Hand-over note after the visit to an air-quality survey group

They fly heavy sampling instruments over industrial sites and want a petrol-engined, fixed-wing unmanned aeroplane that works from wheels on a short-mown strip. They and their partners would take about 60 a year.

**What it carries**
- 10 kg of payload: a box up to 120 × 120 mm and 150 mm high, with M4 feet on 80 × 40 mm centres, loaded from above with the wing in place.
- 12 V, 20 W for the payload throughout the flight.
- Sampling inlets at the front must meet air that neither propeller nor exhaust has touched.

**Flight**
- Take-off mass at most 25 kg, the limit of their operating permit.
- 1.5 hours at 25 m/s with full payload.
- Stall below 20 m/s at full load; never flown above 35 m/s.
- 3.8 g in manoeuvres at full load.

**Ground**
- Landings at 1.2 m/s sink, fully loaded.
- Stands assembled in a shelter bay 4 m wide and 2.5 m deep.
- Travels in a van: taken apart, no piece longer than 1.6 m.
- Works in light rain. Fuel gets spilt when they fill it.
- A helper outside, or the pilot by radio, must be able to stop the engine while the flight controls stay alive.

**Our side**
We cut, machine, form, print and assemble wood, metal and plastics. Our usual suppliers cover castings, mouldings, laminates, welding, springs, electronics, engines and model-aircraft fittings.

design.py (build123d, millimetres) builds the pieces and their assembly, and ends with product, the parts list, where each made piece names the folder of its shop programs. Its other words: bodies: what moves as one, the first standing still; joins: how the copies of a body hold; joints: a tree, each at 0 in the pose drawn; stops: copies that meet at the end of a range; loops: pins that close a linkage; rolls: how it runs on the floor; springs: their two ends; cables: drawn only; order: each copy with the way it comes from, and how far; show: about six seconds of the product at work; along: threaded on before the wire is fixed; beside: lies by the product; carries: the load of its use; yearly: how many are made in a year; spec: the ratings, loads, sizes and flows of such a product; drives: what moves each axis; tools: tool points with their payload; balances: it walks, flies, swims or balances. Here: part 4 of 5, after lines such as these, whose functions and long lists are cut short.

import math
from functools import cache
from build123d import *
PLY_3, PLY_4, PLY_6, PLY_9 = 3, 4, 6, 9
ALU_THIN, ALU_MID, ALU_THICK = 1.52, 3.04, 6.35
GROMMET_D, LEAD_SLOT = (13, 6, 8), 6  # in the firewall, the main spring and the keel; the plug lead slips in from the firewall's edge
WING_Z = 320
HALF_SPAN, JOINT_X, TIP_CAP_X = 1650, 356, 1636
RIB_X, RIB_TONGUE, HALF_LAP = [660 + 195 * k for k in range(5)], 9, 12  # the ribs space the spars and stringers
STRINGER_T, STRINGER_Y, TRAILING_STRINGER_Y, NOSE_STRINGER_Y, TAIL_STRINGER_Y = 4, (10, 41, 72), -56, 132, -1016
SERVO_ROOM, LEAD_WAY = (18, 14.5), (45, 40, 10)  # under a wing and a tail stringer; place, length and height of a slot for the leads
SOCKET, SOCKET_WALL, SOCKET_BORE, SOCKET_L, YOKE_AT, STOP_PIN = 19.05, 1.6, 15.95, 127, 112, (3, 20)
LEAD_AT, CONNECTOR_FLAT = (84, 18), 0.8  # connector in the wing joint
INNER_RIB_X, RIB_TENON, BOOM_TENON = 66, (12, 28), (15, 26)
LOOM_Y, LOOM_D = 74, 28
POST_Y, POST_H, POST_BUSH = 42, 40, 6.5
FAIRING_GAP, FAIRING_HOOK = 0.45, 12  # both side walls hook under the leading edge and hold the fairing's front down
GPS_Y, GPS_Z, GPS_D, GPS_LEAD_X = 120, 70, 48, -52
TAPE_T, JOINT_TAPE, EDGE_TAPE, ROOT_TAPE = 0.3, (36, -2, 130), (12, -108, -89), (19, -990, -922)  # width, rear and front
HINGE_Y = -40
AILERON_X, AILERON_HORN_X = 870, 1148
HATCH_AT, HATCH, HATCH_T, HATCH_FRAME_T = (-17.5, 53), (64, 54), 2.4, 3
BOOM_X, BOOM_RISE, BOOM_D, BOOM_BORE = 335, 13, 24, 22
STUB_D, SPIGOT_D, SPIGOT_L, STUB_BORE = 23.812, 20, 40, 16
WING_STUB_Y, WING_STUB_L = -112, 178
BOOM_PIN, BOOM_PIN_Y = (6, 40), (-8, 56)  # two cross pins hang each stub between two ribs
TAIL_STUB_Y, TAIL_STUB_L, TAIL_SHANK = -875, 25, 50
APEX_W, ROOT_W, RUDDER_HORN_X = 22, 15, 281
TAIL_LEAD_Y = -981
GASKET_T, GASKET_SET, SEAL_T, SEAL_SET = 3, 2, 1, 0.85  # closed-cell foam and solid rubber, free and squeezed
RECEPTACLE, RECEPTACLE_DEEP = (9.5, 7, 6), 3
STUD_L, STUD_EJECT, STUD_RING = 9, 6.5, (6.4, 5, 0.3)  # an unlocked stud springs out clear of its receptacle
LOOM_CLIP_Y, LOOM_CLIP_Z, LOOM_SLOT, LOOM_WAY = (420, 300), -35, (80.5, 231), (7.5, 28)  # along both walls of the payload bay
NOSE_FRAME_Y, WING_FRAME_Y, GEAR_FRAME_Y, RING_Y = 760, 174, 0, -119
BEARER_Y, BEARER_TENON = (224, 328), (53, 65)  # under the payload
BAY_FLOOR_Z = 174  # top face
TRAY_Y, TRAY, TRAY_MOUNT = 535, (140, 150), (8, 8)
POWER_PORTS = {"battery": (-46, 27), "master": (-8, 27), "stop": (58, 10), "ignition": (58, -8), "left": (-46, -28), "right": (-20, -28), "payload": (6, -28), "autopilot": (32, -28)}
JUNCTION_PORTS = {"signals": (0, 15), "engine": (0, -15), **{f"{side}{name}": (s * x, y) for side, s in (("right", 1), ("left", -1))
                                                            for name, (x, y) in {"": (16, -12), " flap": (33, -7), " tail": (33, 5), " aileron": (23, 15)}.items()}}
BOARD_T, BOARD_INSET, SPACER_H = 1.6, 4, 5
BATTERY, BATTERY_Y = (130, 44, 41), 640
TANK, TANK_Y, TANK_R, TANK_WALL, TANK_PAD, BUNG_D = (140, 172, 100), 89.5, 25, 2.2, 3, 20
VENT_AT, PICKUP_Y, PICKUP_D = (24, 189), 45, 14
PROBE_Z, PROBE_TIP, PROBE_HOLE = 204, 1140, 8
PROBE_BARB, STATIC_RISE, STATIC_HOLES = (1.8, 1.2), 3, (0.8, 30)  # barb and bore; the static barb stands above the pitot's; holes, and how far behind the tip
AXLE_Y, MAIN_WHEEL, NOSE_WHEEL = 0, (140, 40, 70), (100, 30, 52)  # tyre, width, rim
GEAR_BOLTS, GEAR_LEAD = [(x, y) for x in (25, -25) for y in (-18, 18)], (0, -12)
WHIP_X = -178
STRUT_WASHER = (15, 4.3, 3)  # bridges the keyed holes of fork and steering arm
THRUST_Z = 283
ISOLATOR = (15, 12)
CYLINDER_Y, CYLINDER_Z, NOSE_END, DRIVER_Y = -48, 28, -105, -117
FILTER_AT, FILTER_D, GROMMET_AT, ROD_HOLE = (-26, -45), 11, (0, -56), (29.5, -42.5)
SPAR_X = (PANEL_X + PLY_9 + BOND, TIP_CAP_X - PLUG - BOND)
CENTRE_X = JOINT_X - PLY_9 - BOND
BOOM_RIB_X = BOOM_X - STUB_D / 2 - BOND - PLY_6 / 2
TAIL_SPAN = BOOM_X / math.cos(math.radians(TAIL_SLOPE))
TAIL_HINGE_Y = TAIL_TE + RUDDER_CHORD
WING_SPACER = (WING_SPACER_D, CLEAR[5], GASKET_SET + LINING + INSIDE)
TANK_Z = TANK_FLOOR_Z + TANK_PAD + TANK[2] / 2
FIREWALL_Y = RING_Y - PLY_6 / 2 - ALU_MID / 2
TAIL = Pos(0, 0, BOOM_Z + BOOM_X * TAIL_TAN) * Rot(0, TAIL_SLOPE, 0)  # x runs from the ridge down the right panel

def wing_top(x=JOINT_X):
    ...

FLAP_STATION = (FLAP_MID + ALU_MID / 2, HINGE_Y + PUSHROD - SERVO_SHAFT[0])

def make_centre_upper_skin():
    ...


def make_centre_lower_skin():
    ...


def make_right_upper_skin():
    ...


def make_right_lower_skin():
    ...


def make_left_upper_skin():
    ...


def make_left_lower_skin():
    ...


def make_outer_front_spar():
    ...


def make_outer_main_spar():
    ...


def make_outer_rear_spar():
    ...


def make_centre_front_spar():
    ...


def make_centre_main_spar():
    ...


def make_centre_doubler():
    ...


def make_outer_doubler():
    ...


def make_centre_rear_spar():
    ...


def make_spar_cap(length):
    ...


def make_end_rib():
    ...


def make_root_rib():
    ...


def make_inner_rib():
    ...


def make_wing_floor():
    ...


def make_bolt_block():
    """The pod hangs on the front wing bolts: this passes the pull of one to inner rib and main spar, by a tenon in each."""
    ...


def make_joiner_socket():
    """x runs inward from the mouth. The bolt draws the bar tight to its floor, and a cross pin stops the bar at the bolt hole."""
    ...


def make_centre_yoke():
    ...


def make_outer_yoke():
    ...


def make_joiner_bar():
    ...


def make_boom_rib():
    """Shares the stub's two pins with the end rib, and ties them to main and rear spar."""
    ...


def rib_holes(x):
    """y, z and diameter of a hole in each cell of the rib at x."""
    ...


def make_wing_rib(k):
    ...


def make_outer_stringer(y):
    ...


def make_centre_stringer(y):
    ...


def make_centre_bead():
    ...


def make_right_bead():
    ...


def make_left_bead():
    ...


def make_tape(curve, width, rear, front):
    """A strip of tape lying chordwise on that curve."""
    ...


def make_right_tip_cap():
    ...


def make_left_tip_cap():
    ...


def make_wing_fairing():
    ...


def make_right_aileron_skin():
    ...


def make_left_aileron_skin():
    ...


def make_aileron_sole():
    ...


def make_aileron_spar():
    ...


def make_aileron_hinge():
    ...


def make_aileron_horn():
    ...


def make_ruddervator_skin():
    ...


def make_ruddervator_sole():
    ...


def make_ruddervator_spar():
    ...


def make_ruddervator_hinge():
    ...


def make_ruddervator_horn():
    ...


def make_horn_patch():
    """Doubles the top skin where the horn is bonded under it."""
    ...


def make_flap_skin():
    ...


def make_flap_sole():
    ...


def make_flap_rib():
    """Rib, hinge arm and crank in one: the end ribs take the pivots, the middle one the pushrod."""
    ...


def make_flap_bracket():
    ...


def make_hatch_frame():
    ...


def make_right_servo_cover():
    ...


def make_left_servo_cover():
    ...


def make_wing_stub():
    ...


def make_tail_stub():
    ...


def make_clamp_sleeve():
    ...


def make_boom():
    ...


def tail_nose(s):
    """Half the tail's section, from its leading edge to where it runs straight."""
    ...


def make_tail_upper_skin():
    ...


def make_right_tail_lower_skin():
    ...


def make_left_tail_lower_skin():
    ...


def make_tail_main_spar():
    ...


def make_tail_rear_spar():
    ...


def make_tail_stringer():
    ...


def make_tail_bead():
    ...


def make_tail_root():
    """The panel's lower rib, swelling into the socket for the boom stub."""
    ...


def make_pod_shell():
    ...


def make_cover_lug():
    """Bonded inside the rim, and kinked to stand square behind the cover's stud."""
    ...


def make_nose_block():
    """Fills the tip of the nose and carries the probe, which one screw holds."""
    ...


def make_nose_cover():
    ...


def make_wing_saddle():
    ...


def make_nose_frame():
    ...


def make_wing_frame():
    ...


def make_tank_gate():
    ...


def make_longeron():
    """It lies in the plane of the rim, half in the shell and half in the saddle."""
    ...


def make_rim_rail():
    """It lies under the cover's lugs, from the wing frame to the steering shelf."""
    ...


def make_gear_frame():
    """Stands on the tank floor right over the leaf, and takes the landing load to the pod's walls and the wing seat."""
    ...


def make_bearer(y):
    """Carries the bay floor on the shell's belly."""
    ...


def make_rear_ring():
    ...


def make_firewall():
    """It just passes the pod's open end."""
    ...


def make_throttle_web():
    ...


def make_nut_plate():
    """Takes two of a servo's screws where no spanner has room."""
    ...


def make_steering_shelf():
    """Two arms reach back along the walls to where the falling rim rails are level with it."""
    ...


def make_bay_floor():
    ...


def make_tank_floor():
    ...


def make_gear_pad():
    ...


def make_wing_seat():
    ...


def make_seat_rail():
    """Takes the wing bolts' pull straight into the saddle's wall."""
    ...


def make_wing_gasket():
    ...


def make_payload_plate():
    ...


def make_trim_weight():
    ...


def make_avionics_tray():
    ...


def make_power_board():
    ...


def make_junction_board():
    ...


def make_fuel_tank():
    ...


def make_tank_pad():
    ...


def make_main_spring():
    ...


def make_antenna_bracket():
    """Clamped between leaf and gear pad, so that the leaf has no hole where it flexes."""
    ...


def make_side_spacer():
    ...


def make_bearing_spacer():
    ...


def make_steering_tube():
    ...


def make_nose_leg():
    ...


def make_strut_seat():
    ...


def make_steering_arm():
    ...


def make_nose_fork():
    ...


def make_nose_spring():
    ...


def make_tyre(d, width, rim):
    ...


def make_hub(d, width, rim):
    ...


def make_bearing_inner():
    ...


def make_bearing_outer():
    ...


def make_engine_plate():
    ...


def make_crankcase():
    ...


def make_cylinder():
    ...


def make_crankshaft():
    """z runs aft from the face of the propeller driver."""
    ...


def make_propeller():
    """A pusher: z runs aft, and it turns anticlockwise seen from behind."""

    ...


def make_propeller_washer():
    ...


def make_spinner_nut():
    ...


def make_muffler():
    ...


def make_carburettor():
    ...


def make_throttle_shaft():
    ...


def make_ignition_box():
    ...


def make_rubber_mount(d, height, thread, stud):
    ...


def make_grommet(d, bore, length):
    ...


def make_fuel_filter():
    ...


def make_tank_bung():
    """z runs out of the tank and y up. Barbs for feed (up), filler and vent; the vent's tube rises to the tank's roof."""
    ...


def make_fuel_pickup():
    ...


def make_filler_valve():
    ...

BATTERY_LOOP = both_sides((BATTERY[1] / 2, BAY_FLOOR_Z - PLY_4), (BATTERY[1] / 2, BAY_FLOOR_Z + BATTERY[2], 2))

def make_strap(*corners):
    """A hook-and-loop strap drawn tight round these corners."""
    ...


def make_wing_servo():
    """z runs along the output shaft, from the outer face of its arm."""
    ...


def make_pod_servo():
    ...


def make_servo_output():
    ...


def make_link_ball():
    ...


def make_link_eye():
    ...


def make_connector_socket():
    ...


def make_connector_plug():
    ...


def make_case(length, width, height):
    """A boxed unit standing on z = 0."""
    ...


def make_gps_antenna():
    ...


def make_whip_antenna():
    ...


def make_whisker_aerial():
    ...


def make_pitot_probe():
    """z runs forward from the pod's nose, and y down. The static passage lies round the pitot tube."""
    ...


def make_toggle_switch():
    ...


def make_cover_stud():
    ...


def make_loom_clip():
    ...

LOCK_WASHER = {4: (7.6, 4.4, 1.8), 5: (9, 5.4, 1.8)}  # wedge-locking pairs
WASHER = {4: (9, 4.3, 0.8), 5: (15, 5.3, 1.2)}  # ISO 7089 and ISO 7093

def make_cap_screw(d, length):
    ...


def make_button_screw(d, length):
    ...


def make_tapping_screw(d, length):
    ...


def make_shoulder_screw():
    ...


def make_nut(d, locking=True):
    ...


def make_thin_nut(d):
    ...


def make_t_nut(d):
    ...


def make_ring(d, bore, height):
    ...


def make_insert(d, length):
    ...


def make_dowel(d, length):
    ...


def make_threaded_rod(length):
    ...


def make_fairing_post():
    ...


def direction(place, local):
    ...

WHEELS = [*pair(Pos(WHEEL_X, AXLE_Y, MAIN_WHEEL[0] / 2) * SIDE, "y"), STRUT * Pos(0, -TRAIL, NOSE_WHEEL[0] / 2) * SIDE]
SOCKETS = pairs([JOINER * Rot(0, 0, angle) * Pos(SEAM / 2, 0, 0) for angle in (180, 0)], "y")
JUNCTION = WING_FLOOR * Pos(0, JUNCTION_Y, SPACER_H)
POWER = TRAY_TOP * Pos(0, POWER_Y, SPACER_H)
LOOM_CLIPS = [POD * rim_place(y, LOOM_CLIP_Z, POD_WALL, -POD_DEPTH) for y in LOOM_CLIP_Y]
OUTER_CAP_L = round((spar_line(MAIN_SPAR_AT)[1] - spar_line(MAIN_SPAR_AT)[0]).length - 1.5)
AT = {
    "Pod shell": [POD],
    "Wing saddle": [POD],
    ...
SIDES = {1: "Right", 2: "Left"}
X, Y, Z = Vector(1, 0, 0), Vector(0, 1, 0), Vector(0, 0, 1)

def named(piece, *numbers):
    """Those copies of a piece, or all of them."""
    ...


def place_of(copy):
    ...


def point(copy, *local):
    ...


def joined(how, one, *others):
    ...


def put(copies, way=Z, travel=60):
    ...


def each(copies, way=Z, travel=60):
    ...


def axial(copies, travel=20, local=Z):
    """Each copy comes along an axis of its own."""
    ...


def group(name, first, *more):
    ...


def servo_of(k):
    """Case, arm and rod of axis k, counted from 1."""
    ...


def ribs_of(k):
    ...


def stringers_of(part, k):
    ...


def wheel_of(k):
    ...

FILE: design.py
# Glue is epoxy, and silicone at the hinges; the tapes, and the pads under autopilot, modem and both receivers, peel off
# A fillet of filled epoxy closes the wedge between the square edge of each floor or rail and the shell; it is not drawn
# Each connector in a stub or sleeve is bonded with its flat level, so that the keys meet
# Screws with neither a locknut nor a lock washer, and the spinner nut, take threadlocker, which is not listed as a join
joins = [
    *joined("glue", "Pod shell-1", "Nose frame-1", "Wing frame-1", "Gear frame-1", "Rear ring-1", "Bay floor-1", "Tank floor-1", "Steering shelf-1", "Wing saddle-1", "Nose block-1", *named("Loom clip")),
    *(join for bearer in ("Rear bearer-1", "Front bearer-1") for join in joined("glue", bearer, "Pod shell-1", "Bay floor-1")),
    *joined("press", "Pod shell-1", "Vent grommet-1"),
    *joined("press", "Nose block-1", "Probe insert-1"),
    *joined("glue", "Wing saddle-1", "Wing seat-1", "Wing frame-1", "Gear frame-1", "Rear ring-1", "Wing gasket-1"),
    *joined("glue", "Nose frame-1", "Bay floor-1", "Steering shelf-1"),
    *joined("glue", "Wing frame-1", "Bay floor-1", "Tank floor-1", "Wing seat-1"),
    *joined("glue", "Gear frame-1", "Tank floor-1", "Wing seat-1", *named("Ignition bush")),
    *joined("glue", "Wing seat-1", *named("Wing spacer")),
    *joined("glue", "Gear pad-2", "Gear pad-1", "Tank floor-1"),
    *joined("glue", "Tank floor-1", "Tank pad-1"),
    *joined("glue", "Throttle web-1", "Firewall-1", *named("Nut plate", 3, 4)),
    *joined("glue", "Avionics tray-1", "Autopilot-1", "Modem-1"),
    *joined("glue", "Steering shelf-1", "Receiver-1", *named("Nut plate", 1, 2)),
    *joined("press", "Tank floor-1", *named("Tee nut M5", 1, 2, 3, 4)),
    *joined("press", "Bay floor-1", *named("Tee nut M4", 1, 2, 3, 4, 9, 10, 11, 12)),
    *joined("press", "Wing frame-1", *named("Tee nut M4", 13, 14)),
    *joined("press", "Rear ring-1", *named("Tee nut M4", 5, 6, 7, 8)),
    *joined("press", "Fuel tank-1", "Tank bung-1"),
    *joined("rests", "Fuel pickup-1", "Fuel tank-1"),
    *joined("press", "Nose leg-1", "Strut pin-1"),
    *joined("press", "Firewall-1", *named("Firewall grommet")),
    *joined("press", "Firewall grommet-2", "Fuel filter-1"),
    *joined("press", "Main spring-1", "Gear grommet-1"),
    *joined("glue", "Wing floor-1", "Post insert-1", *named("Junction bush")),
    *joined("tie", "Battery strap-1", "Battery-1", "Bay floor-1"),
    *joined("glue", "Centre lower skin-1", "Centre upper skin-1", "Centre front spar-1", "Centre rear spar-1", "Centre spar cap-1", "Wing floor-1", "Nose stringer-1", "Centre bead-1"),
    *joined("glue", "Centre upper skin-1", "Centre front spar-1", "Centre rear spar-1", "Centre spar cap-2", *named("Flap bracket"), "Nose stringer-1", "Centre bead-1"),
    *joined("glue", "Centre upper skin-1", *named("Joint tape"), "Edge tape-1", "Whisker aerial-1"),
    *joined("glue", "Centre main spar-1", *named("Centre spar cap"), *named("Centre yoke"), *named("End rib"), *named("Boom rib"), *named("Inner rib")),
    *joined("glue", "Centre front spar-1", *named("Centre yoke"), *named("End rib")),
    *joined("glue", "Centre rear spar-1", *named("Flap bracket"), *named("Inner rib"), *named("Boom rib"), "Wing floor-1"),
    *joined("glue", "Wing floor-1", *named("Inner rib")),
    *joined("glue", "Wing fairing-1", "GPS antenna-1"),
]
for k in range(1, 7):
    joins += joined("press", f"Hatch frame-{k}", *named("Hatch insert", *range(4 * k - 3, 4 * k + 1)))
    joins += joined("glue", f"Cover lug-{k}", "Pod shell-1", f"Cover receptacle-{k}")
    joins += joined("clamp", f"Stud retainer-{k}", f"Cover stud-{k}")
    joins += joined("linked", f"Cover stud-{k}", "Nose cover-1")  # it turns in its hole, captive between head and clip
    joins += joined("linked", f"Ejector spring-{k}", f"Cover stud-{k}")
for k in (1, 2, 3):
    joins += joined("press", wheel_of(k)[1], *named("Bearing outer", 2 * k - 1, 2 * k))
for k, side in SIDES.items():
    spars = [f"Outer {where} spar-{k}" for where in ("main", "front", "rear")]
    in_panel = [*spars[1:], f"Root rib-{k}", *ribs_of(k), *stringers_of("Outer", k), f"Trailing stringer-{k}", f"{side} bead-1", f"{side} tip cap-1"]
    in_tail = [f"Tail main spar-{k}", f"Tail rear spar-{k}", f"Tail stringer-{k}", f"Tail bead-{k}", f"Tail root-{k}", f"{side} apex rib-1"]
    for skin in ("Centre lower skin-1", "Centre upper skin-1"):
        joins += joined("glue", skin, f"End rib-{k}", f"Inner rib-{k}", f"Boom rib-{k}", f"Centre yoke-{k}", *stringers_of("Centre", k))
    for rib in (f"Root rib-{k}", *ribs_of(k)):
        joins += joined("glue", rib, *spars)
    for pin in named("Boom pin", k, k + 2):
        joins += joined("glue", pin, f"End rib-{k}", f"Wing stub-{k}", f"Boom rib-{k}")
    joins += [
        *joined("glue", f"Seat rail-{k}", "Wing seat-1", "Wing saddle-1"),
        *joined("glue", f"Longeron-{k}", "Pod shell-1", "Wing saddle-1", "Gear frame-1"),
        *joined("glue", f"Rim rail-{k}", "Pod shell-1", "Wing frame-1", "Steering shelf-1"),
        *joined("press", f"Seat rail-{k}", *named("Tee nut M5", k + 4, k + 6)),
        *joined("glue", "Centre lower skin-1", f"Hatch frame-{k + 2}"),
        *joined("glue", f"Bolt block-{k}", "Wing floor-1", f"Inner rib-{k}", "Centre main spar-1"),
        *joined("glue", f"Wing stub-{k}", f"Boom rib-{k}", f"End rib-{k}"),
        *joined("glue", f"End rib-{k}", f"Connector socket-{k}"),
        *joined("glue", f"Joiner socket-{k}", f"End rib-{k}", f"Centre yoke-{k}"),
        *joined("glue", f"Joiner socket-{k + 2}", f"Root rib-{k}", f"Outer yoke-{k}"),
        *([f"Joiner socket-{n}", f"Stop pin-{n}", "press"] for n in (k, k + 2)),
        *joined("glue", f"Outer yoke-{k}", *spars[:2], f"{side} lower skin-1", f"{side} upper skin-1"),
        *joined("glue", f"{side} lower skin-1", *in_panel, f"Outer spar cap-{k}", f"Hatch frame-{k}", f"Aileron hinge-{k}", f"{side} upper skin-1"),
        *joined("glue", f"{side} upper skin-1", *in_panel, f"Outer spar cap-{k + 2}", f"Joint tape-{k}"),
        *joined("glue", f"Outer main spar-{k}", *named("Outer spar cap", k, k + 2)),
        *joined("glue", f"Centre doubler-{k}", "Centre main spar-1", *named("Centre spar cap"), f"End rib-{k}", f"Boom rib-{k}", f"Centre yoke-{k}"),
        *joined("glue", f"Outer doubler-{k}", f"Outer main spar-{k}", *named("Outer spar cap", k, k + 2), f"Root rib-{k}", f"Outer yoke-{k}"),
        *joined("glue", f"Root rib-{k}", f"Wing dowel-{k}", f"Connector plug-{k}"),
        *joined("glue", f"Flap sole-{k}", f"Flap skin-{k}", *named("Flap rib", k, k + 2, k + 4)),
        *joined("glue", f"Flap skin-{k}", *named("Flap rib", k, k + 2, k + 4)),
        *joined("glue", f"Wing stub-{k}", f"Connector socket-{k + 2}"),
        *joined("glue", f"Front sleeve-{k}", f"Boom-{k}", f"Connector plug-{k + 2}"),
        *joined("glue", f"Rear sleeve-{k}", f"Boom-{k}", f"Connector plug-{k + 4}"),
        *joined("glue", f"Tail stub-{k}", f"Connector socket-{k + 4}", f"Tail root-{k}"),
        *joined("clamp", f"Front sleeve-{k}", f"Wing stub-{k}"),
        *joined("clamp", f"Rear sleeve-{k}", f"Tail stub-{k}"),
        *joined("glue", f"{side} tail lower skin-1", *in_tail, f"Hatch frame-{k + 4}", f"Ruddervator hinge-{k}"),
        *joined("glue", f"Tail upper skin-{k}", *in_tail, f"{side} tail lower skin-1", f"Root tape-{k}"),
        *joined("glue", f"Tail root-{k}", *in_tail[:2]),
        *joined("glue", f"{side} apex rib-1", *in_tail[:2]),
        *joined("press", f"Tail root-{k}", *named("Ballast insert", k, k + 2)),
        *joined("press", f"{side} apex rib-1", *named("Apex insert", k, k + 2)),
    ]
    for surface, skin, patch in (("Aileron", f"{side} aileron skin-1", k), ("Ruddervator", f"Ruddervator skin-{k}", k + 2)):
        joins += joined("glue", f"{surface} sole-{k}", skin, f"{surface} spar-{k}", f"{surface} horn-{k}", f"{surface} hinge-{k}")
        joins += joined("glue", skin, f"{surface} spar-{k}", f"{surface} horn-{k}", f"Horn patch-{patch}")


def fit_pushrod(k):
    ends = (2 * k - 1, 2 * k)
    eyes = [put([f"Link eye-{n}", f"Link ball-{n}"], direction(place_of(f"Link eye-{n}"), -X), 15) for n in ends]
    way_in = (direction(place_of(f"Link ball-{2 * k}"), Z), 12) if k < 8 else (direction(place_of(f"Link eye-{2 * k}"), -X), 130)
    return group(f"pushrod {k}", servo_of(k)[2], axial(named("Link nut", *ends), 15, -Z), *eyes) + put(f"@pushrod {k}", *way_in) + axial(named("Link screw", *ends), 18) + axial(named("Ball nut", *ends), 7)


def fit_wing_servo(k):
    cover = f"{SIDES[2 - k % 2]} servo cover-{(k + 1) // 2}"
    unit = group(f"hatch {k}", cover, put(servo_of(k)[:2], direction(place_of(cover), Z), 40), axial(named("Servo screw", 2 * k - 1, 2 * k)))
    return unit + put(f"@hatch {k}", direction(place_of(cover), -Z), 30) + axial(named("Hatch screw", *range(4 * k - 3, 4 * k + 1))) + fit_pushrod(k)


def build_surface(surface, k, skin, patch):
    up = direction(place_of(skin), Z)
    return group(f"{surface} {k}", f"{surface} sole-{k}", each([f"{surface} spar-{k}", skin, f"Horn patch-{patch}"], up))


def hang_surface(surface, k, up):
    return put(f"@{surface} {k}", up) + poured(f"{surface} hinge-{k}") + axial([f"{surface} horn-{k}"], 30, -Y)


def build_wheel(k):
    out = direction(WHEELS[k - 1], Z)
    bearing = lambda n: [f"Bearing outer-{n}", f"Bearing inner-{n}"]
    return group(f"wheel {k}", wheel_of(k), put(bearing(2 * k - 1), -out), put(f"Bearing spacer-{k}", out), put(bearing(2 * k), out))


def poured(copy):
    return [{"put": [copy], "in_place": "poured"}]


def build_socket(n, its_yoke):
    return group(f"socket {n}", f"Joiner socket-{n}", put(its_yoke, direction(SOCKETS[n - 1], X), 30), put(f"Stop pin-{n}", Z, 30))


def build_panel(k):
    """Spars, ribs and socket lock into a frame, which is then laid in the lower skin."""
    side, out = SIDES[k], X * (3 - 2 * k)
    frame = group(f"panel frame {k}", f"Outer main spar-{k}", put(f"Outer doubler-{k}", -Y), put(f"Outer spar cap-{k}", -Z), put(f"Outer spar cap-{k + 2}"), put(ribs_of(k), -Y, 80),
                  each([f"@socket {k + 2}", f"Outer front spar-{k}"], Y), put(f"Outer rear spar-{k}", -Y), put(f"Root rib-{k}", -out), put(stringers_of("Outer", k)))
    return build_surface("Aileron", k, f"{side} aileron skin-1", k) + build_socket(k + 2, f"Outer yoke-{k}") + frame + group(
        f"panel {k}", f"{side} lower skin-1", each([f"@frame {k}", f"@panel frame {k}", f"Trailing stringer-{k}"]), hang_surface("Aileron", k, Z),
        each([f"Wing dowel-{k}", f"Connector plug-{k}"], -out), poured(f"{side} bead-1"), put(f"{side} upper skin-1"), put(f"{side} tip cap-1", out), fit_wing_servo(k))


def build_tail_panel(k):
    side, up, down = SIDES[k], direction(place_of(f"Tail upper skin-{k}"), Z), direction(place_of(f"Tail root-{k}"), X)
    return build_surface("Ruddervator", k, f"Ruddervator skin-{k}", k + 2) + group(
        f"tail panel {k}", f"{side} tail lower skin-1",
        each([f"Tail main spar-{k}", f"Tail rear spar-{k}", f"@frame {k + 4}", f"Tail stringer-{k}"], up), hang_surface("Ruddervator", k, up), poured(f"Tail bead-{k}"), put(f"Tail upper skin-{k}", up),
        put(f"Tail root-{k}", down), put(f"{side} apex rib-1", -down), axial([*named("Apex insert", k, k + 2), *named("Ballast insert", k, k + 2)]), put(f"Root tape-{k}", up),
        each([f"Tail stub-{k}", f"Connector socket-{k + 4}"], Y), fit_wing_servo(k + 4))


def build_flap(k):
    up = direction(place_of(f"Flap skin-{k}"), Z)
    return group(f"flap {k}", f"Flap sole-{k}", each([*named("Flap rib", k, k + 2, k + 4), f"Flap skin-{k}"], up))


order = [
    *(step for k in range(1, 7) for step in group(f"frame {k}", f"Hatch frame-{k}", axial(named("Hatch insert", *range(4 * k - 3, 4 * k + 1))))),
    *group("nose strut", "Nose frame-1", each(named("Strut seat"), Y), axial(named("Seat screw"), 40), axial(named("Locknut M3", 9, 10, 11, 12)),
           each(["Steering tube-1", "Nose spring-1", "Nose leg-1"], -Z, 110), put("Strut pin-1", X), each(["Steering arm-1", "Strut washer-1", "Strut screw-1"]),
           put("Steering shelf-1", -Y), put(named("Nut plate", 1, 2), -Z, 10), put(servo_of(7)[:2]), axial(named("Servo bolt", 1, 2, 3, 4)), fit_pushrod(7), put("Receiver-1")),
    *group("tray", "Avionics tray-1", put(named("Board spacer", 1, 2, 3, 4)), put("Power board-1"), axial(named("Power board screw")), axial(named("Locknut M3", 5, 6, 7, 8)), put(["Autopilot-1", "Modem-1"])),
    *group("skeleton", "Wing frame-1", axial(named("Tee nut M4", 13, 14)), put("Bay floor-1", Y), put(["Rear bearer-1", "Front bearer-1"], -Z), put("Tank floor-1", -Y), put("Gear frame-1"),
           axial(named("Ignition bush")), put("Longeron-1", X), put("Longeron-2", -X), each(["Gear pad-2", "Gear pad-1"], -Z),
           axial([*named("Tee nut M5", 1, 2, 3, 4), *named("Tee nut M4", 1, 2, 3, 4, 9, 10, 11, 12), *named("Tray mount"), *named("Locknut M3", 1, 2, 3, 4)], 12), put("@nose strut", Y)),
    *group("ring", "Rear ring-1", axial(named("Tee nut M4", 5, 6, 7, 8))),
    *group("seat", "Wing seat-1", put(named("Seat rail"), -Z), axial(named("Tee nut M5", 5, 6, 7, 8))),
    {"put": ["Pod shell-1"]},
    *put("@skeleton", Z, 200), *each(named("Trim weight", 1, 2, 3), -Y, 90), *each(named("Trim weight", 4, 5, 6), -Y, 55), *axial(named("Weight screw"), 60),
    *each(["@ring", "Tank pad-1", "Battery-1", "@tray", "Payload plate-1", "Nose block-1", "Probe insert-1", *named("Loom clip"), *named("Rim rail"), *named("Cover lug")], Z, 200),
    *axial(named("Cover receptacle"), 10, -Z),
    {"put": ["Battery strap-1"], "in_place": "tied"},
    *axial([*named("Tray screw"), *named("Payload screw")]),
    *group("saddle", "Wing saddle-1", axial(named("Switch"), 20, -Z), axial([*named("Switch seal"), *named("Switch nut"), "Filler seal-1", "Filler valve-1", "Filler nut-1"])),
    *each(["@seat", "@saddle", *named("Wing spacer"), "Wing gasket-1"], Z, 80),
    {"put": ["Ignition box-1"], "path": [[0, -40, 0], [0, 0, 24], [0, -110, 0]]}, *axial([*named("Ignition screw"), "Vent grommet-1"]),
    *group("tank", "Fuel tank-1", [{"put": ["Fuel pickup-1"], "path": [[0, 0, TANK_Z - point("Fuel pickup-1").Z], [0, TANK[1], 0]]}], put("Tank bung-1", Y)),
    {"put": ["@tank"], "path": [[0, 220, 0], [0, 0, 200]]},
    {"put": ["Tank gate-1"], "path": [[0, 34, 0], [0, 0, 150]]}, *axial(named("Gate screw")),
    *put("Pitot probe-1", Y), *put("Probe screw-1"),
    *group("main gear", "Main spring-1", axial(["Gear grommet-1"], 10)),
    *group("antenna", "Antenna bracket-1", axial(["Whip antenna-1", "Antenna nut-1"], 10)),
    *each(["@antenna", "@main gear"], -Z),
    *axial(named("Gear bolt"), 40),
    *each(["Nose fork-1", "Strut washer-2", "Strut screw-2"], -Z, 20),
    *(step for k in (1, 2) for step in build_wheel(k) + each([f"Side spacer-{k}", f"@wheel {k}", f"Main axle-{k}"], X * (3 - 2 * k), 70)),
    *build_wheel(3), *each(["@wheel 3", "Side spacer-3", "Side spacer-4"], -Y, 90), *axial(["Nose axle-1"], 70), *axial(named("Axle nut")),
    *group("power unit", "Firewall-1", put("Throttle web-1", Y), put(named("Nut plate", 3, 4), -X, 10), put(servo_of(8)[:2], X), axial(named("Servo bolt", 5, 6, 7, 8)),
           axial([*named("Isolator"), *named("Firewall washer", 5, 6, 7, 8), *named("Isolator nut"), *named("Firewall grommet"), "Fuel filter-1",
                  "Engine plate-1", *named("Lock washer M4", 1, 2, 3, 4), *named("Isolator screw")]),
           put(["Crankcase-1", "Cylinder-1", "Crankshaft-1"], -Y), axial([*named("Lock washer M5", 1, 2, 3, 4), *named("Engine bolt")], 16), put(["Carburettor-1", "Throttle shaft-1"], -Z),
           axial([*named("Lock washer M4", 5, 6), *named("Carburettor bolt")], 50), fit_pushrod(8)),
    *put("@power unit", -Y, 100), *axial([*named("Firewall washer", 1, 2, 3, 4), *named("Firewall screw")]), *put("Muffler-1", -X), *axial([*named("Lock washer M5", 5, 6), *named("Muffler bolt")], 55),
    *each(["Propeller-1", "Propeller washer-1", "Spinner nut-1"], -Y),
    *build_flap(1), *build_flap(2),
    *build_socket(1, "Centre yoke-1"), *build_socket(2, "Centre yoke-2"),
    *group("rear frame", "Centre rear spar-1", put("Boom rib-1", X), put("Boom rib-2", -X)),
    *(step for k in SIDES for step in group(f"inner rib {k}", f"Inner rib-{k}", put(f"Bolt block-{k}", X * (2 * k - 3), 20))),
    *group("centre frame", "Centre main spar-1", put(named("Centre doubler"), -Y), put("Centre spar cap-1", -Z), put("Centre spar cap-2"), each(["@inner rib 1", "@inner rib 2", "@rear frame"], -Y), put("Wing floor-1", -Z),
           each(["@socket 1", "@socket 2", "Centre front spar-1"], Y), *(each([f"Wing stub-{k}", f"End rib-{k}", *named("Boom pin", k, k + 2)], X * (3 - 2 * k)) for k in SIDES)),
    *group("centre wing", "Centre lower skin-1",
           each(["@centre frame", "@frame 3", "@frame 4", "Post insert-1", *named("Junction bush"), *named("Board spacer", 5, 6, 7, 8), "Junction board-1", *named("Junction screw")]),
           put([*stringers_of("Centre", 1), *stringers_of("Centre", 2), "Nose stringer-1"]),
           each(named("Flap bracket"), -Y, 160), axial(named("Connector socket", 1, 2, 3, 4)), poured("Centre bead-1"), put("Centre upper skin-1"), put(["Edge tape-1", "Whisker aerial-1"]),
           each(["@flap 1", "@flap 2"], -Z), axial(named("Flap pivot"), 12), fit_wing_servo(3), fit_wing_servo(4)),
    *each(["@centre wing", *named("Wing washer"), *named("Wing bolt"), "Fairing post-1"], Z, 100),
    {"put": ["Wing fairing-1"], "path": [[0, FAIRING_HOOK + 2, 3], [0, 0, 100]]}, *each(["Fairing screw-1", "GPS antenna-1"], Z, 100),
    *(step for k in SIDES for step in group(f"boom {k}", f"Boom-{k}", each([f"Front sleeve-{k}", f"Connector plug-{k + 2}"], Y, 70), each([f"Rear sleeve-{k}", f"Connector plug-{k + 4}"], -Y, 70))),
    *each(["@boom 1", "@boom 2"], -Y),
    *build_tail_panel(1), *build_tail_panel(2),
    *group("tail", "@tail panel 1", put("@tail panel 2", -X), put(named("Apex strap")), axial(named("Apex screw"))),
    *put("@tail", -Y), *axial([*named("Lock washer M4", 7, 8, 9, 10), *named("Clamp screw")]),
    *(step for k in SIDES for step in build_panel(k) + each([f"Joiner bar-{k}", f"@panel {k}"], X * (3 - 2 * k), 140)),
    *axial(named("Joiner bolt"), 40), *put(named("Joint tape")),
    *group("cover", "Nose cover-1", axial([*named("Ejector spring"), *named("Cover stud")]), axial(named("Stud retainer"), 10, -Z)), *put("@cover"),
]


def cable(d, colour, *points):
    """A lead or hose on the airframe through these points."""
    points = [Vector(p) for p in points]
    ways = [(b - a).normalized() for a, b in zip(points, points[1:])]
    ways = [ways[0], *((a + b).normalized() for a, b in zip(ways, ways[1:])), ways[-1]]
    return {"d": d, "finish": f"{colour} plastic", "through": [["airframe", p, way] for p, way in zip(points, ways)]}


def port(board, name, rise=0.0):
    ports = POWER_PORTS if board is POWER else JUNCTION_PORTS
    return (board * Pos(*ports[name], BOARD_T + rise)).position


def plugged(board, name, rise=14):
    return [port(board, name), port(board, name, rise)]


def along_wall(s, lane):
    """Aft through the clips and the wing frame's slot; s is the sign of x."""
    clips = [(clip * Pos(0, lane, -2 - LOOM_WAY[0] / 2)).position for clip in LOOM_CLIPS]
    return [*((s * p.X, p.Y, p.Z) for p in clips), (s * LOOM_SLOT[0], WING_FRAME_Y, LOOM_SLOT[1] + lane)]


def over_tank(s, y, z):
    return [(s * 80, y + 56, z), (s * 79, y + 14, z + 12), (s * 77, y, 272), (s * 66, y, 293), (s * 45, y, 300)]


def probe_hose(rise, inlet):
    """From the probe's barb at that height, through the nose frame, to that inlet of the autopilot."""
    way = [(-6, 792, PROBE_Z), (-21, 780, 202), (-26, NOSE_FRAME_Y, PROBE_Z - 4), (-38, 730, 202), (-62, 682, 204), (-70, 640, 209), (-66, 608, 214), (-46, 595, 214)]
    return cable(3, "white", point("Pitot probe-1", 0, -rise, -26), *((x, y, z + rise) for x, y, z in way), point("Autopilot-1", *inlet, 16))


def surface_leads(side, s):
    """From the junction board to the three servos of one side; s is the sign of x."""
    wing = lambda *points: [(s * x, y, WING_Z + z) for x, y, z in points]
    tail = lambda *points: [Vector(s * p.X, p.Y, p.Z) for p in ((TAIL * Pos(*q)).position for q in points)]
    servo_y, horn_x, inner_way = HINGE_Y + HATCH_AT[1], RUDDER_HORN_X - 30, INNER_RIB_X + PLY_6 / 2 + LEAD_WAY[0]
    return [
        cable(3, "black", port(JUNCTION, f"{side} flap"), *wing((38, 6, 24), (48, 24, 24), (INNER_RIB_X, 30, 19), (140, 28, 24), (160, 24, 24), (FLAP_STATION[0] - 30, servo_y + 6, 13.1))),
        cable(3, "black", port(JUNCTION, f"{side} aileron"), *wing((26, 30, 27), (44, 56, 24), (INNER_RIB_X, 62, 20), (inner_way, STRINGER_Y[2], 20), (170, 86, 19), (BOOM_RIB_X, 87, 18), (JOINT_X - 14, *LEAD_AT))),
        cable(3, "black", *wing((JOINT_X + 15, *LEAD_AT), (SPAR_X[0] + LEAD_WAY[0], STRINGER_Y[2], LEAD_AT[1]), (470, 58, 17), *((x, *rib_holes(x)[2][:2]) for x in RIB_X[:3]),
                                (1090, 50, 13), (1102, STRINGER_Y[1], 14), (1105, 29, 18), (1111, servo_y + 9, 20), (AILERON_HORN_X - 30, servo_y + 8, 13.1))),
        cable(3, "black", port(JUNCTION, f"{side} tail"), *wing((37, 20, 25), (47, 41, 24), (INNER_RIB_X, 53, 17), (inner_way, STRINGER_Y[2], 16), (170, 81, 15), (290, 82, 16), (BOOM_RIB_X, 82, 16), (332, 76, 11),
                                                                *((BOOM_X, y, BOOM_RISE - 6.5) for y in BOOM_PIN_Y[::-1]), (BOOM_X, -80, BOOM_RISE), (BOOM_X, WING_STUB_Y - SPIGOT_L + 14, BOOM_RISE))),
        cable(3, "black", *wing((BOOM_X, WING_STUB_Y - SPIGOT_L - 15, BOOM_RISE), (BOOM_X, -500, BOOM_RISE - 7), (BOOM_X, TAIL_STUB_Y + SPIGOT_L + 15, BOOM_RISE))),
        cable(3, "black", *tail((TAIL_SPAN, TAIL_STUB_Y + SPIGOT_L - 14, 0), (TAIL_SPAN, TAIL_LEAD_Y + 40, 0), (TAIL_SPAN, TAIL_LEAD_Y + 14, 0), (TAIL_SPAN - 14, TAIL_LEAD_Y - 1, 0), (TAIL_SPAN - 40, TAIL_LEAD_Y - 2, 0),
                              (horn_x + 40, TAIL_LEAD_Y - 2, 0), (horn_x + 14, TAIL_LEAD_Y - 3, 0), (horn_x, TAIL_LEAD_Y - 16, 0), (horn_x, TAIL_HINGE_Y + HATCH_AT[1] + 16.7, -1))),
    ]


# Supply: the 14.8 V pack feeds the power board through its 10 A fuse and the master switch (Switch-2).
#   6 V right and 6 V left, 5 A each: loom, junction board, then one three-core lead each to aileron, flap and ruddervator servo (3 x 1.2 A at stall).
#   6 V pod, 5 A: autopilot, and through it receiver, modem, satellite receiver, steering and throttle servos (3.4 A); ignition (0.7 A).
#   12 V payload, 2 A: a socket on the power board.
# Each servo holds its own driver and potentiometer, and takes its pulse from the autopilot.
# The Hall sensor feeds the ignition box; the head thermistor reaches the autopilot by the junction board.
# A lead or loom of several cores is one cable here, and its plugs at the boards and servos are left out
# Stop: the outside switch (Switch-1) and a normally open transistor lie in series with the ignition; either stops the engine, and the controls stay alive.
cables = [
    cable(5, "red", (-52, BATTERY_Y - 8, BAY_FLOOR_Z + BATTERY[2]), (-52, BATTERY_Y - 20, 230), (-50, 580, 232), *plugged(POWER, "battery", 20)[::-1]),
    cable(5, "red", *plugged(POWER, "master", 20), (30, 516, 226), (78, 466, 224), *along_wall(1, 10), (79, 156, 246), (78, 146, 262), (77, 149, 277), point("Switch-2", 0, 0, -18.1)),
    cable(3, "black", *plugged(POWER, "stop"), (78, 488, 215), *along_wall(1, 5), (80, 138, 238), (76, 120, 260), (76, 123, 278), point("Switch-1", 0, 0, -18.1)),
    *(cable(4, "red", *plugged(POWER, side, 14), *way, *along_wall(s, 0), *over_tank(s, 57, 231), (s * 22, 62, 302), (s * 9, 68, 312), (s * 7, 68, 324), (s * 9, 58, 342), (s * 11, 32, 349), (s * 13, 9, 347),
            port(JUNCTION, side)) for side, s, way in (("right", 1, [(10, 466, 215), (70, 450, 215)]), ("left", -1, [(-72, 458, 214)]))),
    cable(5, "black", point("Autopilot-1", 20, -12, 16), (-6, 548, 219), (-24, 520, 223), (-76, 466, 220), *along_wall(-1, 5), *over_tank(-1, 65, 236), (-20, 70, 303), (-3, 75, 312), (0, LOOM_Y, 326),
          (2, 64, 344), (7, 46, 355), (3, 29, 350), port(JUNCTION, "signals")),
    cable(3, "black", point("Autopilot-1", 8, -12, 16), (-20, 548, 223), (-34, 520, 228), (-78, 466, 225), *along_wall(-1, 10), *over_tank(-1, 72, 241), (-20, 78, 303), (-3, 82, 313), (0, 83, 330),
          (-4, 86, 358), (-22, 96, 368), (GPS_LEAD_X + 4, GPS_Y - 6, 370), (GPS_LEAD_X, GPS_Y, 382), (GPS_LEAD_X + 10, GPS_Y, 393), point("GPS antenna-1", 0.3 - GPS_D / 2, 0, 4)),
    cable(2, "black", point("Receiver-1", -8, -19, 5), (20, 664, 229), (-50, 655, 230), (-72, 610, 228), (-75, 555, 213), (-80, 500, 203), *along_wall(-1, -10), *over_tank(-1, 50, 224), (-20, 56, 302), (-9, 77, 312), (-9, 78, 328),
          (-14, 60, 350), (-4, 24, 358), (40, 6, 356), point("Whisker aerial-1", -5, 0, 3)),
    cable(4, "red", *plugged(POWER, "autopilot"), (30, 500, 215), (22, 545, 215), point("Autopilot-1", 34, -10, 16)),
    cable(3, "black", point("Autopilot-1", 34, 6, 16), (22, 577, 210), (34, 577, 208), point("Modem-1", -4, 6, 12)),
    cable(3, "black", point("Autopilot-1", 30, 18, 16), (20, 598, 216), (64, 608, 221), (74, 640, 223), (62, 666, 224), point("Receiver-1", 0, -19, 5)),
    cable(3, "black", point("Autopilot-1", 0, 18, 16), (-32, 600, 220), (-66, 612, 223), (-74, 640, 224), (-62, 672, 225), (-30, 686, 226), point("Pod servo-1", 22, -10, -10)),
    cable(3, "black", point("Autopilot-1", -30, -12, 16), (-62, 545, 214), (-79, 486, 209), *along_wall(-1, -5), (-79, 100, 226), (-76, 35, 244), (-71, 12, 249), (-62, GEAR_FRAME_Y, 250), (-48, -22, 256),
          (-30, -46, 264), (-31, -66, 265), point("Pod servo-2", 16, 0, -43.5)),
    cable(3, "red", *plugged(POWER, "ignition"), (78, 468, 207), *along_wall(1, -5), (79, 100, 226), (76, 35, 244), (71, 12, 249), (62, GEAR_FRAME_Y, 250), (46, -14, 258), point("Ignition box-1", 28, 10, 12)),
    cable(2.5, "black", point("Modem-1", 16, 0, 6), (73, 562, 192), (78, 520, 196), (81, 460, 202), *along_wall(1, -10), (77, 140, 214), (73, 104, 204), (69, 50, 201), (64, 18, 201), (53, 7, 205),
          (41, GEAR_FRAME_Y, 211), (24, -10, 208), (5, GEAR_LEAD[1], 201), *((*GEAR_LEAD, z) for z in (190, 174, 153)), (-12, AXLE_Y - 6, 144), (-70, AXLE_Y + 28, 148), (-145, AXLE_Y + 34, 148), (WHIP_X + 2, AXLE_Y + 14, 146), point("Whip antenna-1", 0, 0, -8)),
    cable(5, "grey", point("Ignition box-1", 0, -10, 22), (0, -55, 232), (0, -100, 225), (0, FIREWALL_Y - 4, 225), (14, -142, 212), (46, -152, 216), (58, -165, 290), (52, -182, 362), (38, -189, 383), point("Cylinder-1", 20, CYLINDER_Y, 102)),
    cable(2.5, "black", point("Ignition box-1", 0, -4, 22), (0, -55, 238), (0, -100, 231), (0, FIREWALL_Y - 4, 230.5), (6, -146, 240), (20, -166, 252), (28, -205, 262), (24, -232, 292), point("Crankcase-1", 5, NOSE_END + 8, 19)),
    cable(4, "#8c1c24", port(JUNCTION, "engine"), (-2, -11, 347), (-14, -40, 349), (-16, -100, 330), (-10, -135, 326), (-4, -152, 348), point("Cylinder-1", 0, CYLINDER_Y + 30, 79)),
    *surface_leads("right", 1),
    *surface_leads("left", -1),
    # Hoses: pitot and static pressure, fuel from the pickup through the filter to the carburettor, filler. Bung and filler are plumbed in the open bay
    # Each fuel hose has a wire clip on its barb, which is not drawn
    probe_hose(0, (-14, 20)),
    probe_hose(STATIC_RISE, (-8, 15)),
    cable(5, "yellow", point("Fuel pickup-1", 0, 0, 25), (0, 95, 207), (0, 140, 234), point("Tank bung-1", 0, -4, -16)),
    cable(5, "yellow", point("Tank bung-1", 0, 16, 6), (-3, 188, 280), (-12, WING_FRAME_Y + 4, 296), (-22, 150, 296.5), (-26, 90, 295.8), (-30, 30, 296), (-31, 11, 291), (-31, GEAR_FRAME_Y, 286), (-35, -26, 274), (-36, -60, 250), (-28, -85, 239),
          point("Fuel filter-1", 0, 0, -15)),
    cable(5, "yellow", point("Fuel filter-1", 0, 0, 19), (-29, -162, THRUST_Z + FILTER_AT[1]), point("Carburettor-1", -22, CYLINDER_Y + 8, FILTER_AT[1])),
    cable(5, "yellow", point("Tank bung-1", 16, 0, 6), (-38, 188, 249), (-54, 190, 274), (-66, 192, 287), point("Filler valve-1", 0, 0, -15)),
    # The vent leaves the tank's roof, loops above it, and ends under the keel
    cable(4, "yellow", (0, 135, TANK_Z + TANK[2] / 2 - TANK_WALL - 1), (0, 142, 262), point("Tank bung-1", 0, 4, -16)),
    cable(5, "yellow", point("Tank bung-1", -16, 0, 6), (30, 188, 256), (30, 188, 290), (44, 188, 305), (58, 188, 290), (54, 188, 230), (30, 189, 196), (*VENT_AT, BAY_FLOOR_Z - 2), (8, 183, 156),
          point("Vent grommet-1", 0, 0, -5), point("Vent grommet-1", 0, 0, 1.2)),
]

if __name__ == "__main__":
    assembly = Compound(children=[
        *[place * make_pod_shell() for place in AT["Pod shell"]],  # Pod shell
        *[place * make_wing_saddle() for place in AT["Wing saddle"]],  # Wing saddle
        *[place * make_wing_gasket() for place in AT["Wing gasket"]],  # Wing gasket
        *[place * make_nose_cover() for place in AT["Nose cover"]],  # Nose cover
        *[place * make_cover_stud() for place in AT["Cover stud"]],  # Cover stud
        *[place * make_ring(*STUD_RING) for place in AT["Stud retainer"]],  # Stud retainer
        *[place * make_ring(7, 6.2, STUD_EJECT) for place in AT["Ejector spring"]],  # Ejector spring
        *[place * make_cover_lug() for place in AT["Cover lug"]],  # Cover lug
        *[place * make_ring(*RECEPTACLE) for place in AT["Cover receptacle"]],  # Cover receptacle
        *[place * make_loom_clip() for place in AT["Loom clip"]],  # Loom clip
        *[place * make_nose_block() for place in AT["Nose block"]],  # Nose block
        *[place * make_insert(3, 5) for place in AT["Probe insert"]],  # Probe insert
        *[place * make_cap_screw(3, 10) for place in AT["Probe screw"]],  # Probe screw
        *[place * make_nose_frame() for place in AT["Nose frame"]],  # Nose frame
        *[place * make_wing_frame() for place in AT["Wing frame"]],  # Wing frame
        *[place * make_gear_frame() for place in AT["Gear frame"]],  # Gear frame
        *[place * make_rear_ring() for place in AT["Rear ring"]],  # Rear ring
        *[place * make_longeron() for place in AT["Longeron"]],  # Longeron
        *[place * make_rim_rail() for place in AT["Rim rail"]],  # Rim rail
        *[place * make_firewall() for place in AT["Firewall"]],  # Firewall
        *[place * make_bay_floor() for place in AT["Bay floor"]],  # Bay floor
        *[place * make_bearer(BEARER_Y[0]) for place in AT["Rear bearer"]],  # Rear bearer
        *[place * make_bearer(BEARER_Y[1]) for place in AT["Front bearer"]],  # Front bearer
        *[place * make_tank_floor() for place in AT["Tank floor"]],  # Tank floor
        *[place * make_steering_shelf() for place in AT["Steering shelf"]],  # Steering shelf
        *[place * make_gear_pad() for place in AT["Gear pad"]],  # Gear pad
        *[place * make_wing_seat() for place in AT["Wing seat"]],  # Wing seat
        *[place * make_seat_rail() for place in AT["Seat rail"]],  # Seat rail
        *[place * make_throttle_web() for place in AT["Throttle web"]],  # Throttle web
        *[place * make_t_nut(5) for place in AT["Tee nut M5"]],  # Tee nut M5
        *[place * make_t_nut(4) for place in AT["Tee nut M4"]],  # Tee nut M4
        *[place * make_payload_plate() for place in AT["Payload plate"]],  # Payload plate
        *[place * make_button_screw(4, 8) for place in AT["Payload screw"]],  # Payload screw
        *[place * make_trim_weight() for place in AT["Trim weight"]],  # Trim weight
        *[place * make_cap_screw(4, 20) for place in AT["Weight screw"]],  # Weight screw
        *[place * make_fuel_tank() for place in AT["Fuel tank"]],  # Fuel tank
        *[place * make_tank_pad() for place in AT["Tank pad"]],  # Tank pad
        *[place * make_tank_bung() for place in AT["Tank bung"]],  # Tank bung
        *[place * make_fuel_pickup() for place in AT["Fuel pickup"]],  # Fuel pickup
        *[place * make_tank_gate() for place in AT["Tank gate"]],  # Tank gate
        *[place * make_button_screw(4, 12) for place in AT["Gate screw"]],  # Gate screw
        *[place * make_grommet(GROMMET_D[2], 5, 3) for place in AT["Vent grommet"]],  # Vent grommet
        *[place * make_filler_valve() for place in AT["Filler valve"]],  # Filler valve
        *[place * make_ring(16, 10.1, SEAL_T) for place in AT["Filler seal"]],  # Filler seal
        *[place * make_thin_nut(10) for place in AT["Filler nut"]],  # Filler nut
        *[place * make_fuel_filter() for place in AT["Fuel filter"]],  # Fuel filter
        *[place * make_grommet(GROMMET_D[0], 10.5, ALU_MID) for place in AT["Firewall grommet"]],  # Firewall grommet
        *[place * make_grommet(GROMMET_D[1], 3.5, ALU_THICK) for place in AT["Gear grommet"]],  # Gear grommet
        *[place * make_case(*BATTERY) for place in AT["Battery"]],  # Battery
        *[place * make_strap(*BATTERY_LOOP) for place in AT["Battery strap"]],  # Battery strap
        *[place * make_avionics_tray() for place in AT["Avionics tray"]],  # Avionics tray
        *[place * make_rubber_mount(*TRAY_MOUNT, 3, 9) for place in AT["Tray mount"]],  # Tray mount
        *[place * make_button_screw(3, 6) for place in AT["Tray screw"]],  # Tray screw
        *[place * make_power_board() for place in AT["Power board"]],  # Power board
        *[place * make_junction_board() for place in AT["Junction board"]],  # Junction board
        *[place * make_ring(6, 3.2, SPACER_H) for place in AT["Board spacer"]],  # Board spacer
        *[place * make_cap_screw(3, 14) for place in AT["Power board screw"]],  # Power board screw
        *[place * make_nut(3) for place in AT["Locknut M3"]],  # Locknut M3
        *[place * make_ring(POST_BUSH, 3, PLY_6) for place in AT["Junction bush"]],  # Junction bush
        *[place * make_cap_screw(3, 12) for place in AT["Junction screw"]],  # Junction screw
        *[place * make_case(82, 50, 16) for place in AT["Autopilot"]],  # Autopilot
        *[place * make_case(32, 50, 12) for place in AT["Modem"]],  # Modem
        *[place * make_case(22, 38, 10) for place in AT["Receiver"]],  # Receiver
        *[place * make_toggle_switch() for place in AT["Switch"]],  # Switch
        *[place * make_ring(11, 6.1, SEAL_T) for place in AT["Switch seal"]],  # Switch seal
        *[place * make_thin_nut(6) for place in AT["Switch nut"]],  # Switch nut
        *[place * make_pitot_probe() for place in AT["Pitot probe"]],  # Pitot probe
        *[place * make_main_spring() for place in AT["Main spring"]],  # Main spring
        *[place * make_button_screw(5, 35) for place in AT["Gear bolt"]],  # Gear bolt
        *[place * make_antenna_bracket() for place in AT["Antenna bracket"]],  # Antenna bracket
        *[place * make_whip_antenna() for place in AT["Whip antenna"]],  # Whip antenna
        *[place * make_thin_nut(6) for place in AT["Antenna nut"]],  # Antenna nut
        *[place * make_tyre(*MAIN_WHEEL) for place in AT["Main tyre"]],  # Main tyre
        *[place * make_hub(*MAIN_WHEEL) for place in AT["Main hub"]],  # Main hub
        *[place * make_tyre(*NOSE_WHEEL) for place in AT["Nose tyre"]],  # Nose tyre
        *[place * make_hub(*NOSE_WHEEL) for place in AT["Nose hub"]],  # Nose hub
        *[place * make_bearing_inner() for place in AT["Bearing inner"]],  # Bearing inner
        *[place * make_bearing_outer() for place in AT["Bearing outer"]],  # Bearing outer
        *[place * make_bearing_spacer() for place in AT["Bearing spacer"]],  # Bearing spacer
        *[place * make_side_spacer() for place in AT["Side spacer"]],  # Side spacer
        *[place * make_cap_screw(8, 55) for place in AT["Main axle"]],  # Main axle
        *[place * make_cap_screw(8, 70) for place in AT["Nose axle"]],  # Nose axle
        *[place * make_nut(8) for place in AT["Axle nut"]],  # Axle nut
        *[place * make_steering_tube() for place in AT["Steering tube"]],  # Steering tube
        *[place * make_nose_leg() for place in AT["Nose leg"]],  # Nose leg
        *[place * make_nose_spring() for place in AT["Nose spring"]],  # Nose spring
        *[place * make_nose_fork() for place in AT["Nose fork"]],  # Nose fork
        *[place * make_strut_seat() for place in AT["Strut seat"]],  # Strut seat
        *[place * make_steering_arm() for place in AT["Steering arm"]],  # Steering arm
        *[place * make_dowel(3, 12) for place in AT["Strut pin"]],  # Strut pin
        *[place * make_cap_screw(3, 35) for place in AT["Seat screw"]],  # Seat screw
        *[place * make_ring(*STRUT_WASHER) for place in AT["Strut washer"]],  # Strut washer
        *[place * make_cap_screw(4, 12) for place in AT["Strut screw"]],  # Strut screw
        *[place * make_engine_plate() for place in AT["Engine plate"]],  # Engine plate
        *[place * make_rubber_mount(*ISOLATOR, 4, 10) for place in AT["Isolator"]],  # Isolator
        *[place * make_nut(4) for place in AT["Isolator nut"]],  # Isolator nut
        *[place * make_ring(*LOCK_WASHER[4]) for place in AT["Lock washer M4"]],  # Lock washer M4
        *[place * make_ring(*LOCK_WASHER[5]) for place in AT["Lock washer M5"]],  # Lock washer M5
        *[place * make_cap_screw(4, 14) for place in AT["Isolator screw"]],  # Isolator screw
        *[place * make_ring(*WASHER[4]) for place in AT["Firewall washer"]],  # Firewall washer

        *[place * make_button_screw(4, 12) for place in AT["Firewall screw"]],  # Firewall screw
        *[place * make_crankcase() for place in AT["Crankcase"]],  # Crankcase
        *[place * make_cylinder() for place in AT["Cylinder"]],  # Cylinder
        *[place * make_crankshaft() for place in AT["Crankshaft"]],  # Crankshaft
        *[place * make_cap_screw(5, 14) for place in AT["Engine bolt"]],  # Engine bolt
        *[place * make_muffler() for place in AT["Muffler"]],  # Muffler
        *[place * make_cap_screw(5, 50) for place in AT["Muffler bolt"]],  # Muffler bolt
        *[place * make_carburettor() for place in AT["Carburettor"]],  # Carburettor
        *[place * make_throttle_shaft() for place in AT["Throttle shaft"]],  # Throttle shaft
        *[place * make_cap_screw(4, 40) for place in AT["Carburettor bolt"]],  # Carburettor bolt
        *[place * make_propeller() for place in AT["Propeller"]],  # Propeller
        *[place * make_propeller_washer() for place in AT["Propeller washer"]],  # Propeller washer
        *[place * make_spinner_nut() for place in AT["Spinner nut"]],  # Spinner nut
        *[place * make_ignition_box() for place in AT["Ignition box"]],  # Ignition box
        *[place * make_cap_screw(3, 8) for place in AT["Ignition screw"]],  # Ignition screw
        *[place * make_ring(POST_BUSH, 3, PLY_6) for place in AT["Ignition bush"]],  # Ignition bush
        *[place * make_centre_upper_skin() for place in AT["Centre upper skin"]],  # Centre upper skin
        *[place * make_centre_lower_skin() for place in AT["Centre lower skin"]],  # Centre lower skin
        *[place * make_right_upper_skin() for place in AT["Right upper skin"]],  # Right upper skin
        *[place * make_left_upper_skin() for place in AT["Left upper skin"]],  # Left upper skin
        *[place * make_right_lower_skin() for place in AT["Right lower skin"]],  # Right lower skin
        *[place * make_left_lower_skin() for place in AT["Left lower skin"]],  # Left lower skin
        *[place * make_centre_front_spar() for place in AT["Centre front spar"]],  # Centre front spar
        *[place * make_centre_main_spar() for place in AT["Centre main spar"]],  # Centre main spar
        *[place * make_centre_rear_spar() for place in AT["Centre rear spar"]],  # Centre rear spar
        *[place * make_outer_front_spar() for place in AT["Outer front spar"]],  # Outer front spar
        *[place * make_outer_main_spar() for place in AT["Outer main spar"]],  # Outer main spar
        *[place * make_outer_rear_spar() for place in AT["Outer rear spar"]],  # Outer rear spar
        *[place * make_spar_cap(2 * CENTRE_X) for place in AT["Centre spar cap"]],  # Centre spar cap
        *[place * make_spar_cap(OUTER_CAP_L) for place in AT["Outer spar cap"]],  # Outer spar cap
        *[place * make_centre_doubler() for place in AT["Centre doubler"]],  # Centre doubler
        *[place * make_outer_doubler() for place in AT["Outer doubler"]],  # Outer doubler
        *[place * make_end_rib() for place in AT["End rib"]],  # End rib
        *[place * make_root_rib() for place in AT["Root rib"]],  # Root rib
        *[place * make_inner_rib() for place in AT["Inner rib"]],  # Inner rib
        *[place * make_boom_rib() for place in AT["Boom rib"]],  # Boom rib
        *[place * make_wing_rib(0) for place in AT["Wing rib A"]],  # Wing rib A
        *[place * make_wing_rib(1) for place in AT["Wing rib B"]],  # Wing rib B
        *[place * make_wing_rib(2) for place in AT["Wing rib C"]],  # Wing rib C
        *[place * make_wing_rib(3) for place in AT["Wing rib D"]],  # Wing rib D
        *[place * make_wing_rib(4) for place in AT["Wing rib E"]],  # Wing rib E
        *[place * make_centre_stringer(STRINGER_Y[0]) for place in AT["Centre aft stringer"]],  # Centre aft stringer
        *[place * make_centre_stringer(STRINGER_Y[1]) for place in AT["Centre mid stringer"]],  # Centre mid stringer
        *[place * make_centre_stringer(STRINGER_Y[2]) for place in AT["Centre fore stringer"]],  # Centre fore stringer
        *[place * make_outer_stringer(STRINGER_Y[0]) for place in AT["Outer aft stringer"]],  # Outer aft stringer
        *[place * make_outer_stringer(STRINGER_Y[1]) for place in AT["Outer mid stringer"]],  # Outer mid stringer
        *[place * make_outer_stringer(STRINGER_Y[2]) for place in AT["Outer fore stringer"]],  # Outer fore stringer
        *[place * make_centre_stringer(NOSE_STRINGER_Y) for place in AT["Nose stringer"]],  # Nose stringer
        *[place * make_outer_stringer(TRAILING_STRINGER_Y) for place in AT["Trailing stringer"]],  # Trailing stringer
        *[place * make_centre_bead() for place in AT["Centre bead"]],  # Centre bead
        *[place * make_right_bead() for place in AT["Right bead"]],  # Right bead
        *[place * make_left_bead() for place in AT["Left bead"]],  # Left bead
        *[place * make_wing_floor() for place in AT["Wing floor"]],  # Wing floor
        *[place * make_bolt_block() for place in AT["Bolt block"]],  # Bolt block
        *[place * make_ring(*WING_SPACER) for place in AT["Wing spacer"]],  # Wing spacer
        *[place * make_ring(*WASHER[5]) for place in AT["Wing washer"]],  # Wing washer
        *[place * make_cap_screw(5, 30) for place in AT["Wing bolt"]],  # Wing bolt
        *[place * make_joiner_socket() for place in AT["Joiner socket"]],  # Joiner socket
        *[place * make_dowel(*STOP_PIN) for place in AT["Stop pin"]],  # Stop pin
        *[place * make_centre_yoke() for place in AT["Centre yoke"]],  # Centre yoke
        *[place * make_outer_yoke() for place in AT["Outer yoke"]],  # Outer yoke
        *[place * make_joiner_bar() for place in AT["Joiner bar"]],  # Joiner bar
        *[place * make_cap_screw(5, 16) for place in AT["Joiner bolt"]],  # Joiner bolt
        *[place * make_dowel(8, 20) for place in AT["Wing dowel"]],  # Wing dowel
        *[place * make_dowel(*BOOM_PIN) for place in AT["Boom pin"]],  # Boom pin
        *[place * make_tape(wing_top(), *JOINT_TAPE) for place in AT["Joint tape"]],  # Joint tape
        *[place * make_tape(wing_top(), *EDGE_TAPE) for place in AT["Edge tape"]],  # Edge tape
        *[place * make_right_tip_cap() for place in AT["Right tip cap"]],  # Right tip cap
        *[place * make_left_tip_cap() for place in AT["Left tip cap"]],  # Left tip cap
        *[place * make_wing_fairing() for place in AT["Wing fairing"]],  # Wing fairing
        *[place * make_fairing_post() for place in AT["Fairing post"]],  # Fairing post
        *[place * make_ring(POST_BUSH, 4, PLY_6) for place in AT["Post insert"]],  # Post insert
        *[place * make_button_screw(4, 12) for place in AT["Fairing screw"]],  # Fairing screw
        *[place * make_gps_antenna() for place in AT["GPS antenna"]],  # GPS antenna
        *[place * make_whisker_aerial() for place in AT["Whisker aerial"]],  # Whisker aerial
        *[place * make_right_aileron_skin() for place in AT["Right aileron skin"]],  # Right aileron skin
        *[place * make_left_aileron_skin() for place in AT["Left aileron skin"]],  # Left aileron skin
        *[place * make_aileron_sole() for place in AT["Aileron sole"]],  # Aileron sole
        *[place * make_aileron_spar() for place in AT["Aileron spar"]],  # Aileron spar
        *[place * make_aileron_hinge() for place in AT["Aileron hinge"]],  # Aileron hinge
        *[place * make_aileron_horn() for place in AT["Aileron horn"]],  # Aileron horn
        *[place * make_ruddervator_sole() for place in AT["Ruddervator sole"]],  # Ruddervator sole
        *[place * make_ruddervator_spar() for place in AT["Ruddervator spar"]],  # Ruddervator spar
        *[place * make_ruddervator_hinge() for place in AT["Ruddervator hinge"]],  # Ruddervator hinge
        *[place * make_ruddervator_horn() for place in AT["Ruddervator horn"]],  # Ruddervator horn
        *[place * make_ruddervator_skin() for place in AT["Ruddervator skin"]],  # Ruddervator skin
        *[place * make_horn_patch() for place in AT["Horn patch"]],  # Horn patch
        *[place * make_flap_skin() for place in AT["Flap skin"]],  # Flap skin
        *[place * make_flap_sole() for place in AT["Flap sole"]],  # Flap sole
        *[place * make_flap_rib() for place in AT["Flap rib"]],  # Flap rib
        *[place * make_flap_bracket() for place in AT["Flap bracket"]],  # Flap bracket
        *[place * make_shoulder_screw() for place in AT["Flap pivot"]],  # Flap pivot
        *[place * make_hatch_frame() for place in AT["Hatch frame"]],  # Hatch frame
        *[place * make_insert(3, 5) for place in AT["Hatch insert"]],  # Hatch insert
        *[place * make_right_servo_cover() for place in AT["Right servo cover"]],  # Right servo cover
        *[place * make_left_servo_cover() for place in AT["Left servo cover"]],  # Left servo cover
        *[place * make_button_screw(3, 8) for place in AT["Hatch screw"]],  # Hatch screw
        *[place * make_wing_servo() for place in AT["Wing servo"]],  # Wing servo
        *[place * make_servo_output() for place in AT["Wing servo arm"]],  # Wing servo arm
        *[place * make_pod_servo() for place in AT["Pod servo"]],  # Pod servo
        *[place * make_servo_output() for place in AT["Pod servo arm"]],  # Pod servo arm
        *[place * make_tapping_screw(2.2, 9.5) for place in AT["Servo screw"]],  # Servo screw
        *[place * make_cap_screw(3, 10) for place in AT["Servo bolt"]],  # Servo bolt
        *[place * make_nut_plate() for place in AT["Nut plate"]],  # Nut plate
        *[place * make_link_ball() for place in AT["Link ball"]],  # Link ball
        *[place * make_link_eye() for place in AT["Link eye"]],  # Link eye
        *[place * make_nut(3, False) for place in AT["Link nut"]],  # Link nut
        *[place * make_cap_screw(3, 16) for place in AT["Link screw"]],  # Link screw
        *[place * make_nut(3) for place in AT["Ball nut"]],  # Ball nut
        *[place * make_threaded_rod(40) for place in AT["Pushrod"]],  # Pushrod
        *[place * make_threaded_rod(80) for place in AT["Throttle rod"]],  # Throttle rod
        *[place * make_wing_stub() for place in AT["Wing stub"]],  # Wing stub
        *[place * make_tail_stub() for place in AT["Tail stub"]],  # Tail stub
        *[place * make_clamp_sleeve() for place in AT["Front sleeve"]],  # Front sleeve
        *[place * make_clamp_sleeve() for place in AT["Rear sleeve"]],  # Rear sleeve
        *[place * make_cap_screw(4, 16) for place in AT["Clamp screw"]],  # Clamp screw
        *[place * make_boom() for place in AT["Boom"]],  # Boom
        *[place * make_connector_socket() for place in AT["Connector socket"]],  # Connector socket
        *[place * make_connector_plug() for place in AT["Connector plug"]],  # Connector plug
        *[place * make_tail_upper_skin() for place in AT["Tail upper skin"]],  # Tail upper skin
        *[place * make_right_tail_lower_skin() for place in AT["Right tail lower skin"]],  # Right tail lower skin
        *[place * make_left_tail_lower_skin() for place in AT["Left tail lower skin"]],  # Left tail lower skin
        *[place * make_tail_main_spar() for place in AT["Tail main spar"]],  # Tail main spar
        *[place * make_tail_rear_spar() for place in AT["Tail rear spar"]],  # Tail rear spar
        *[place * make_tail_stringer() for place in AT["Tail stringer"]],  # Tail stringer
        *[place * make_tail_bead() for place in AT["Tail bead"]],  # Tail bead
        *[place * make_tape(tail_nose, *ROOT_TAPE) for place in AT["Root tape"]],  # Root tape
        *[place * make_tail_root() for place in AT["Tail root"]],  # Tail root
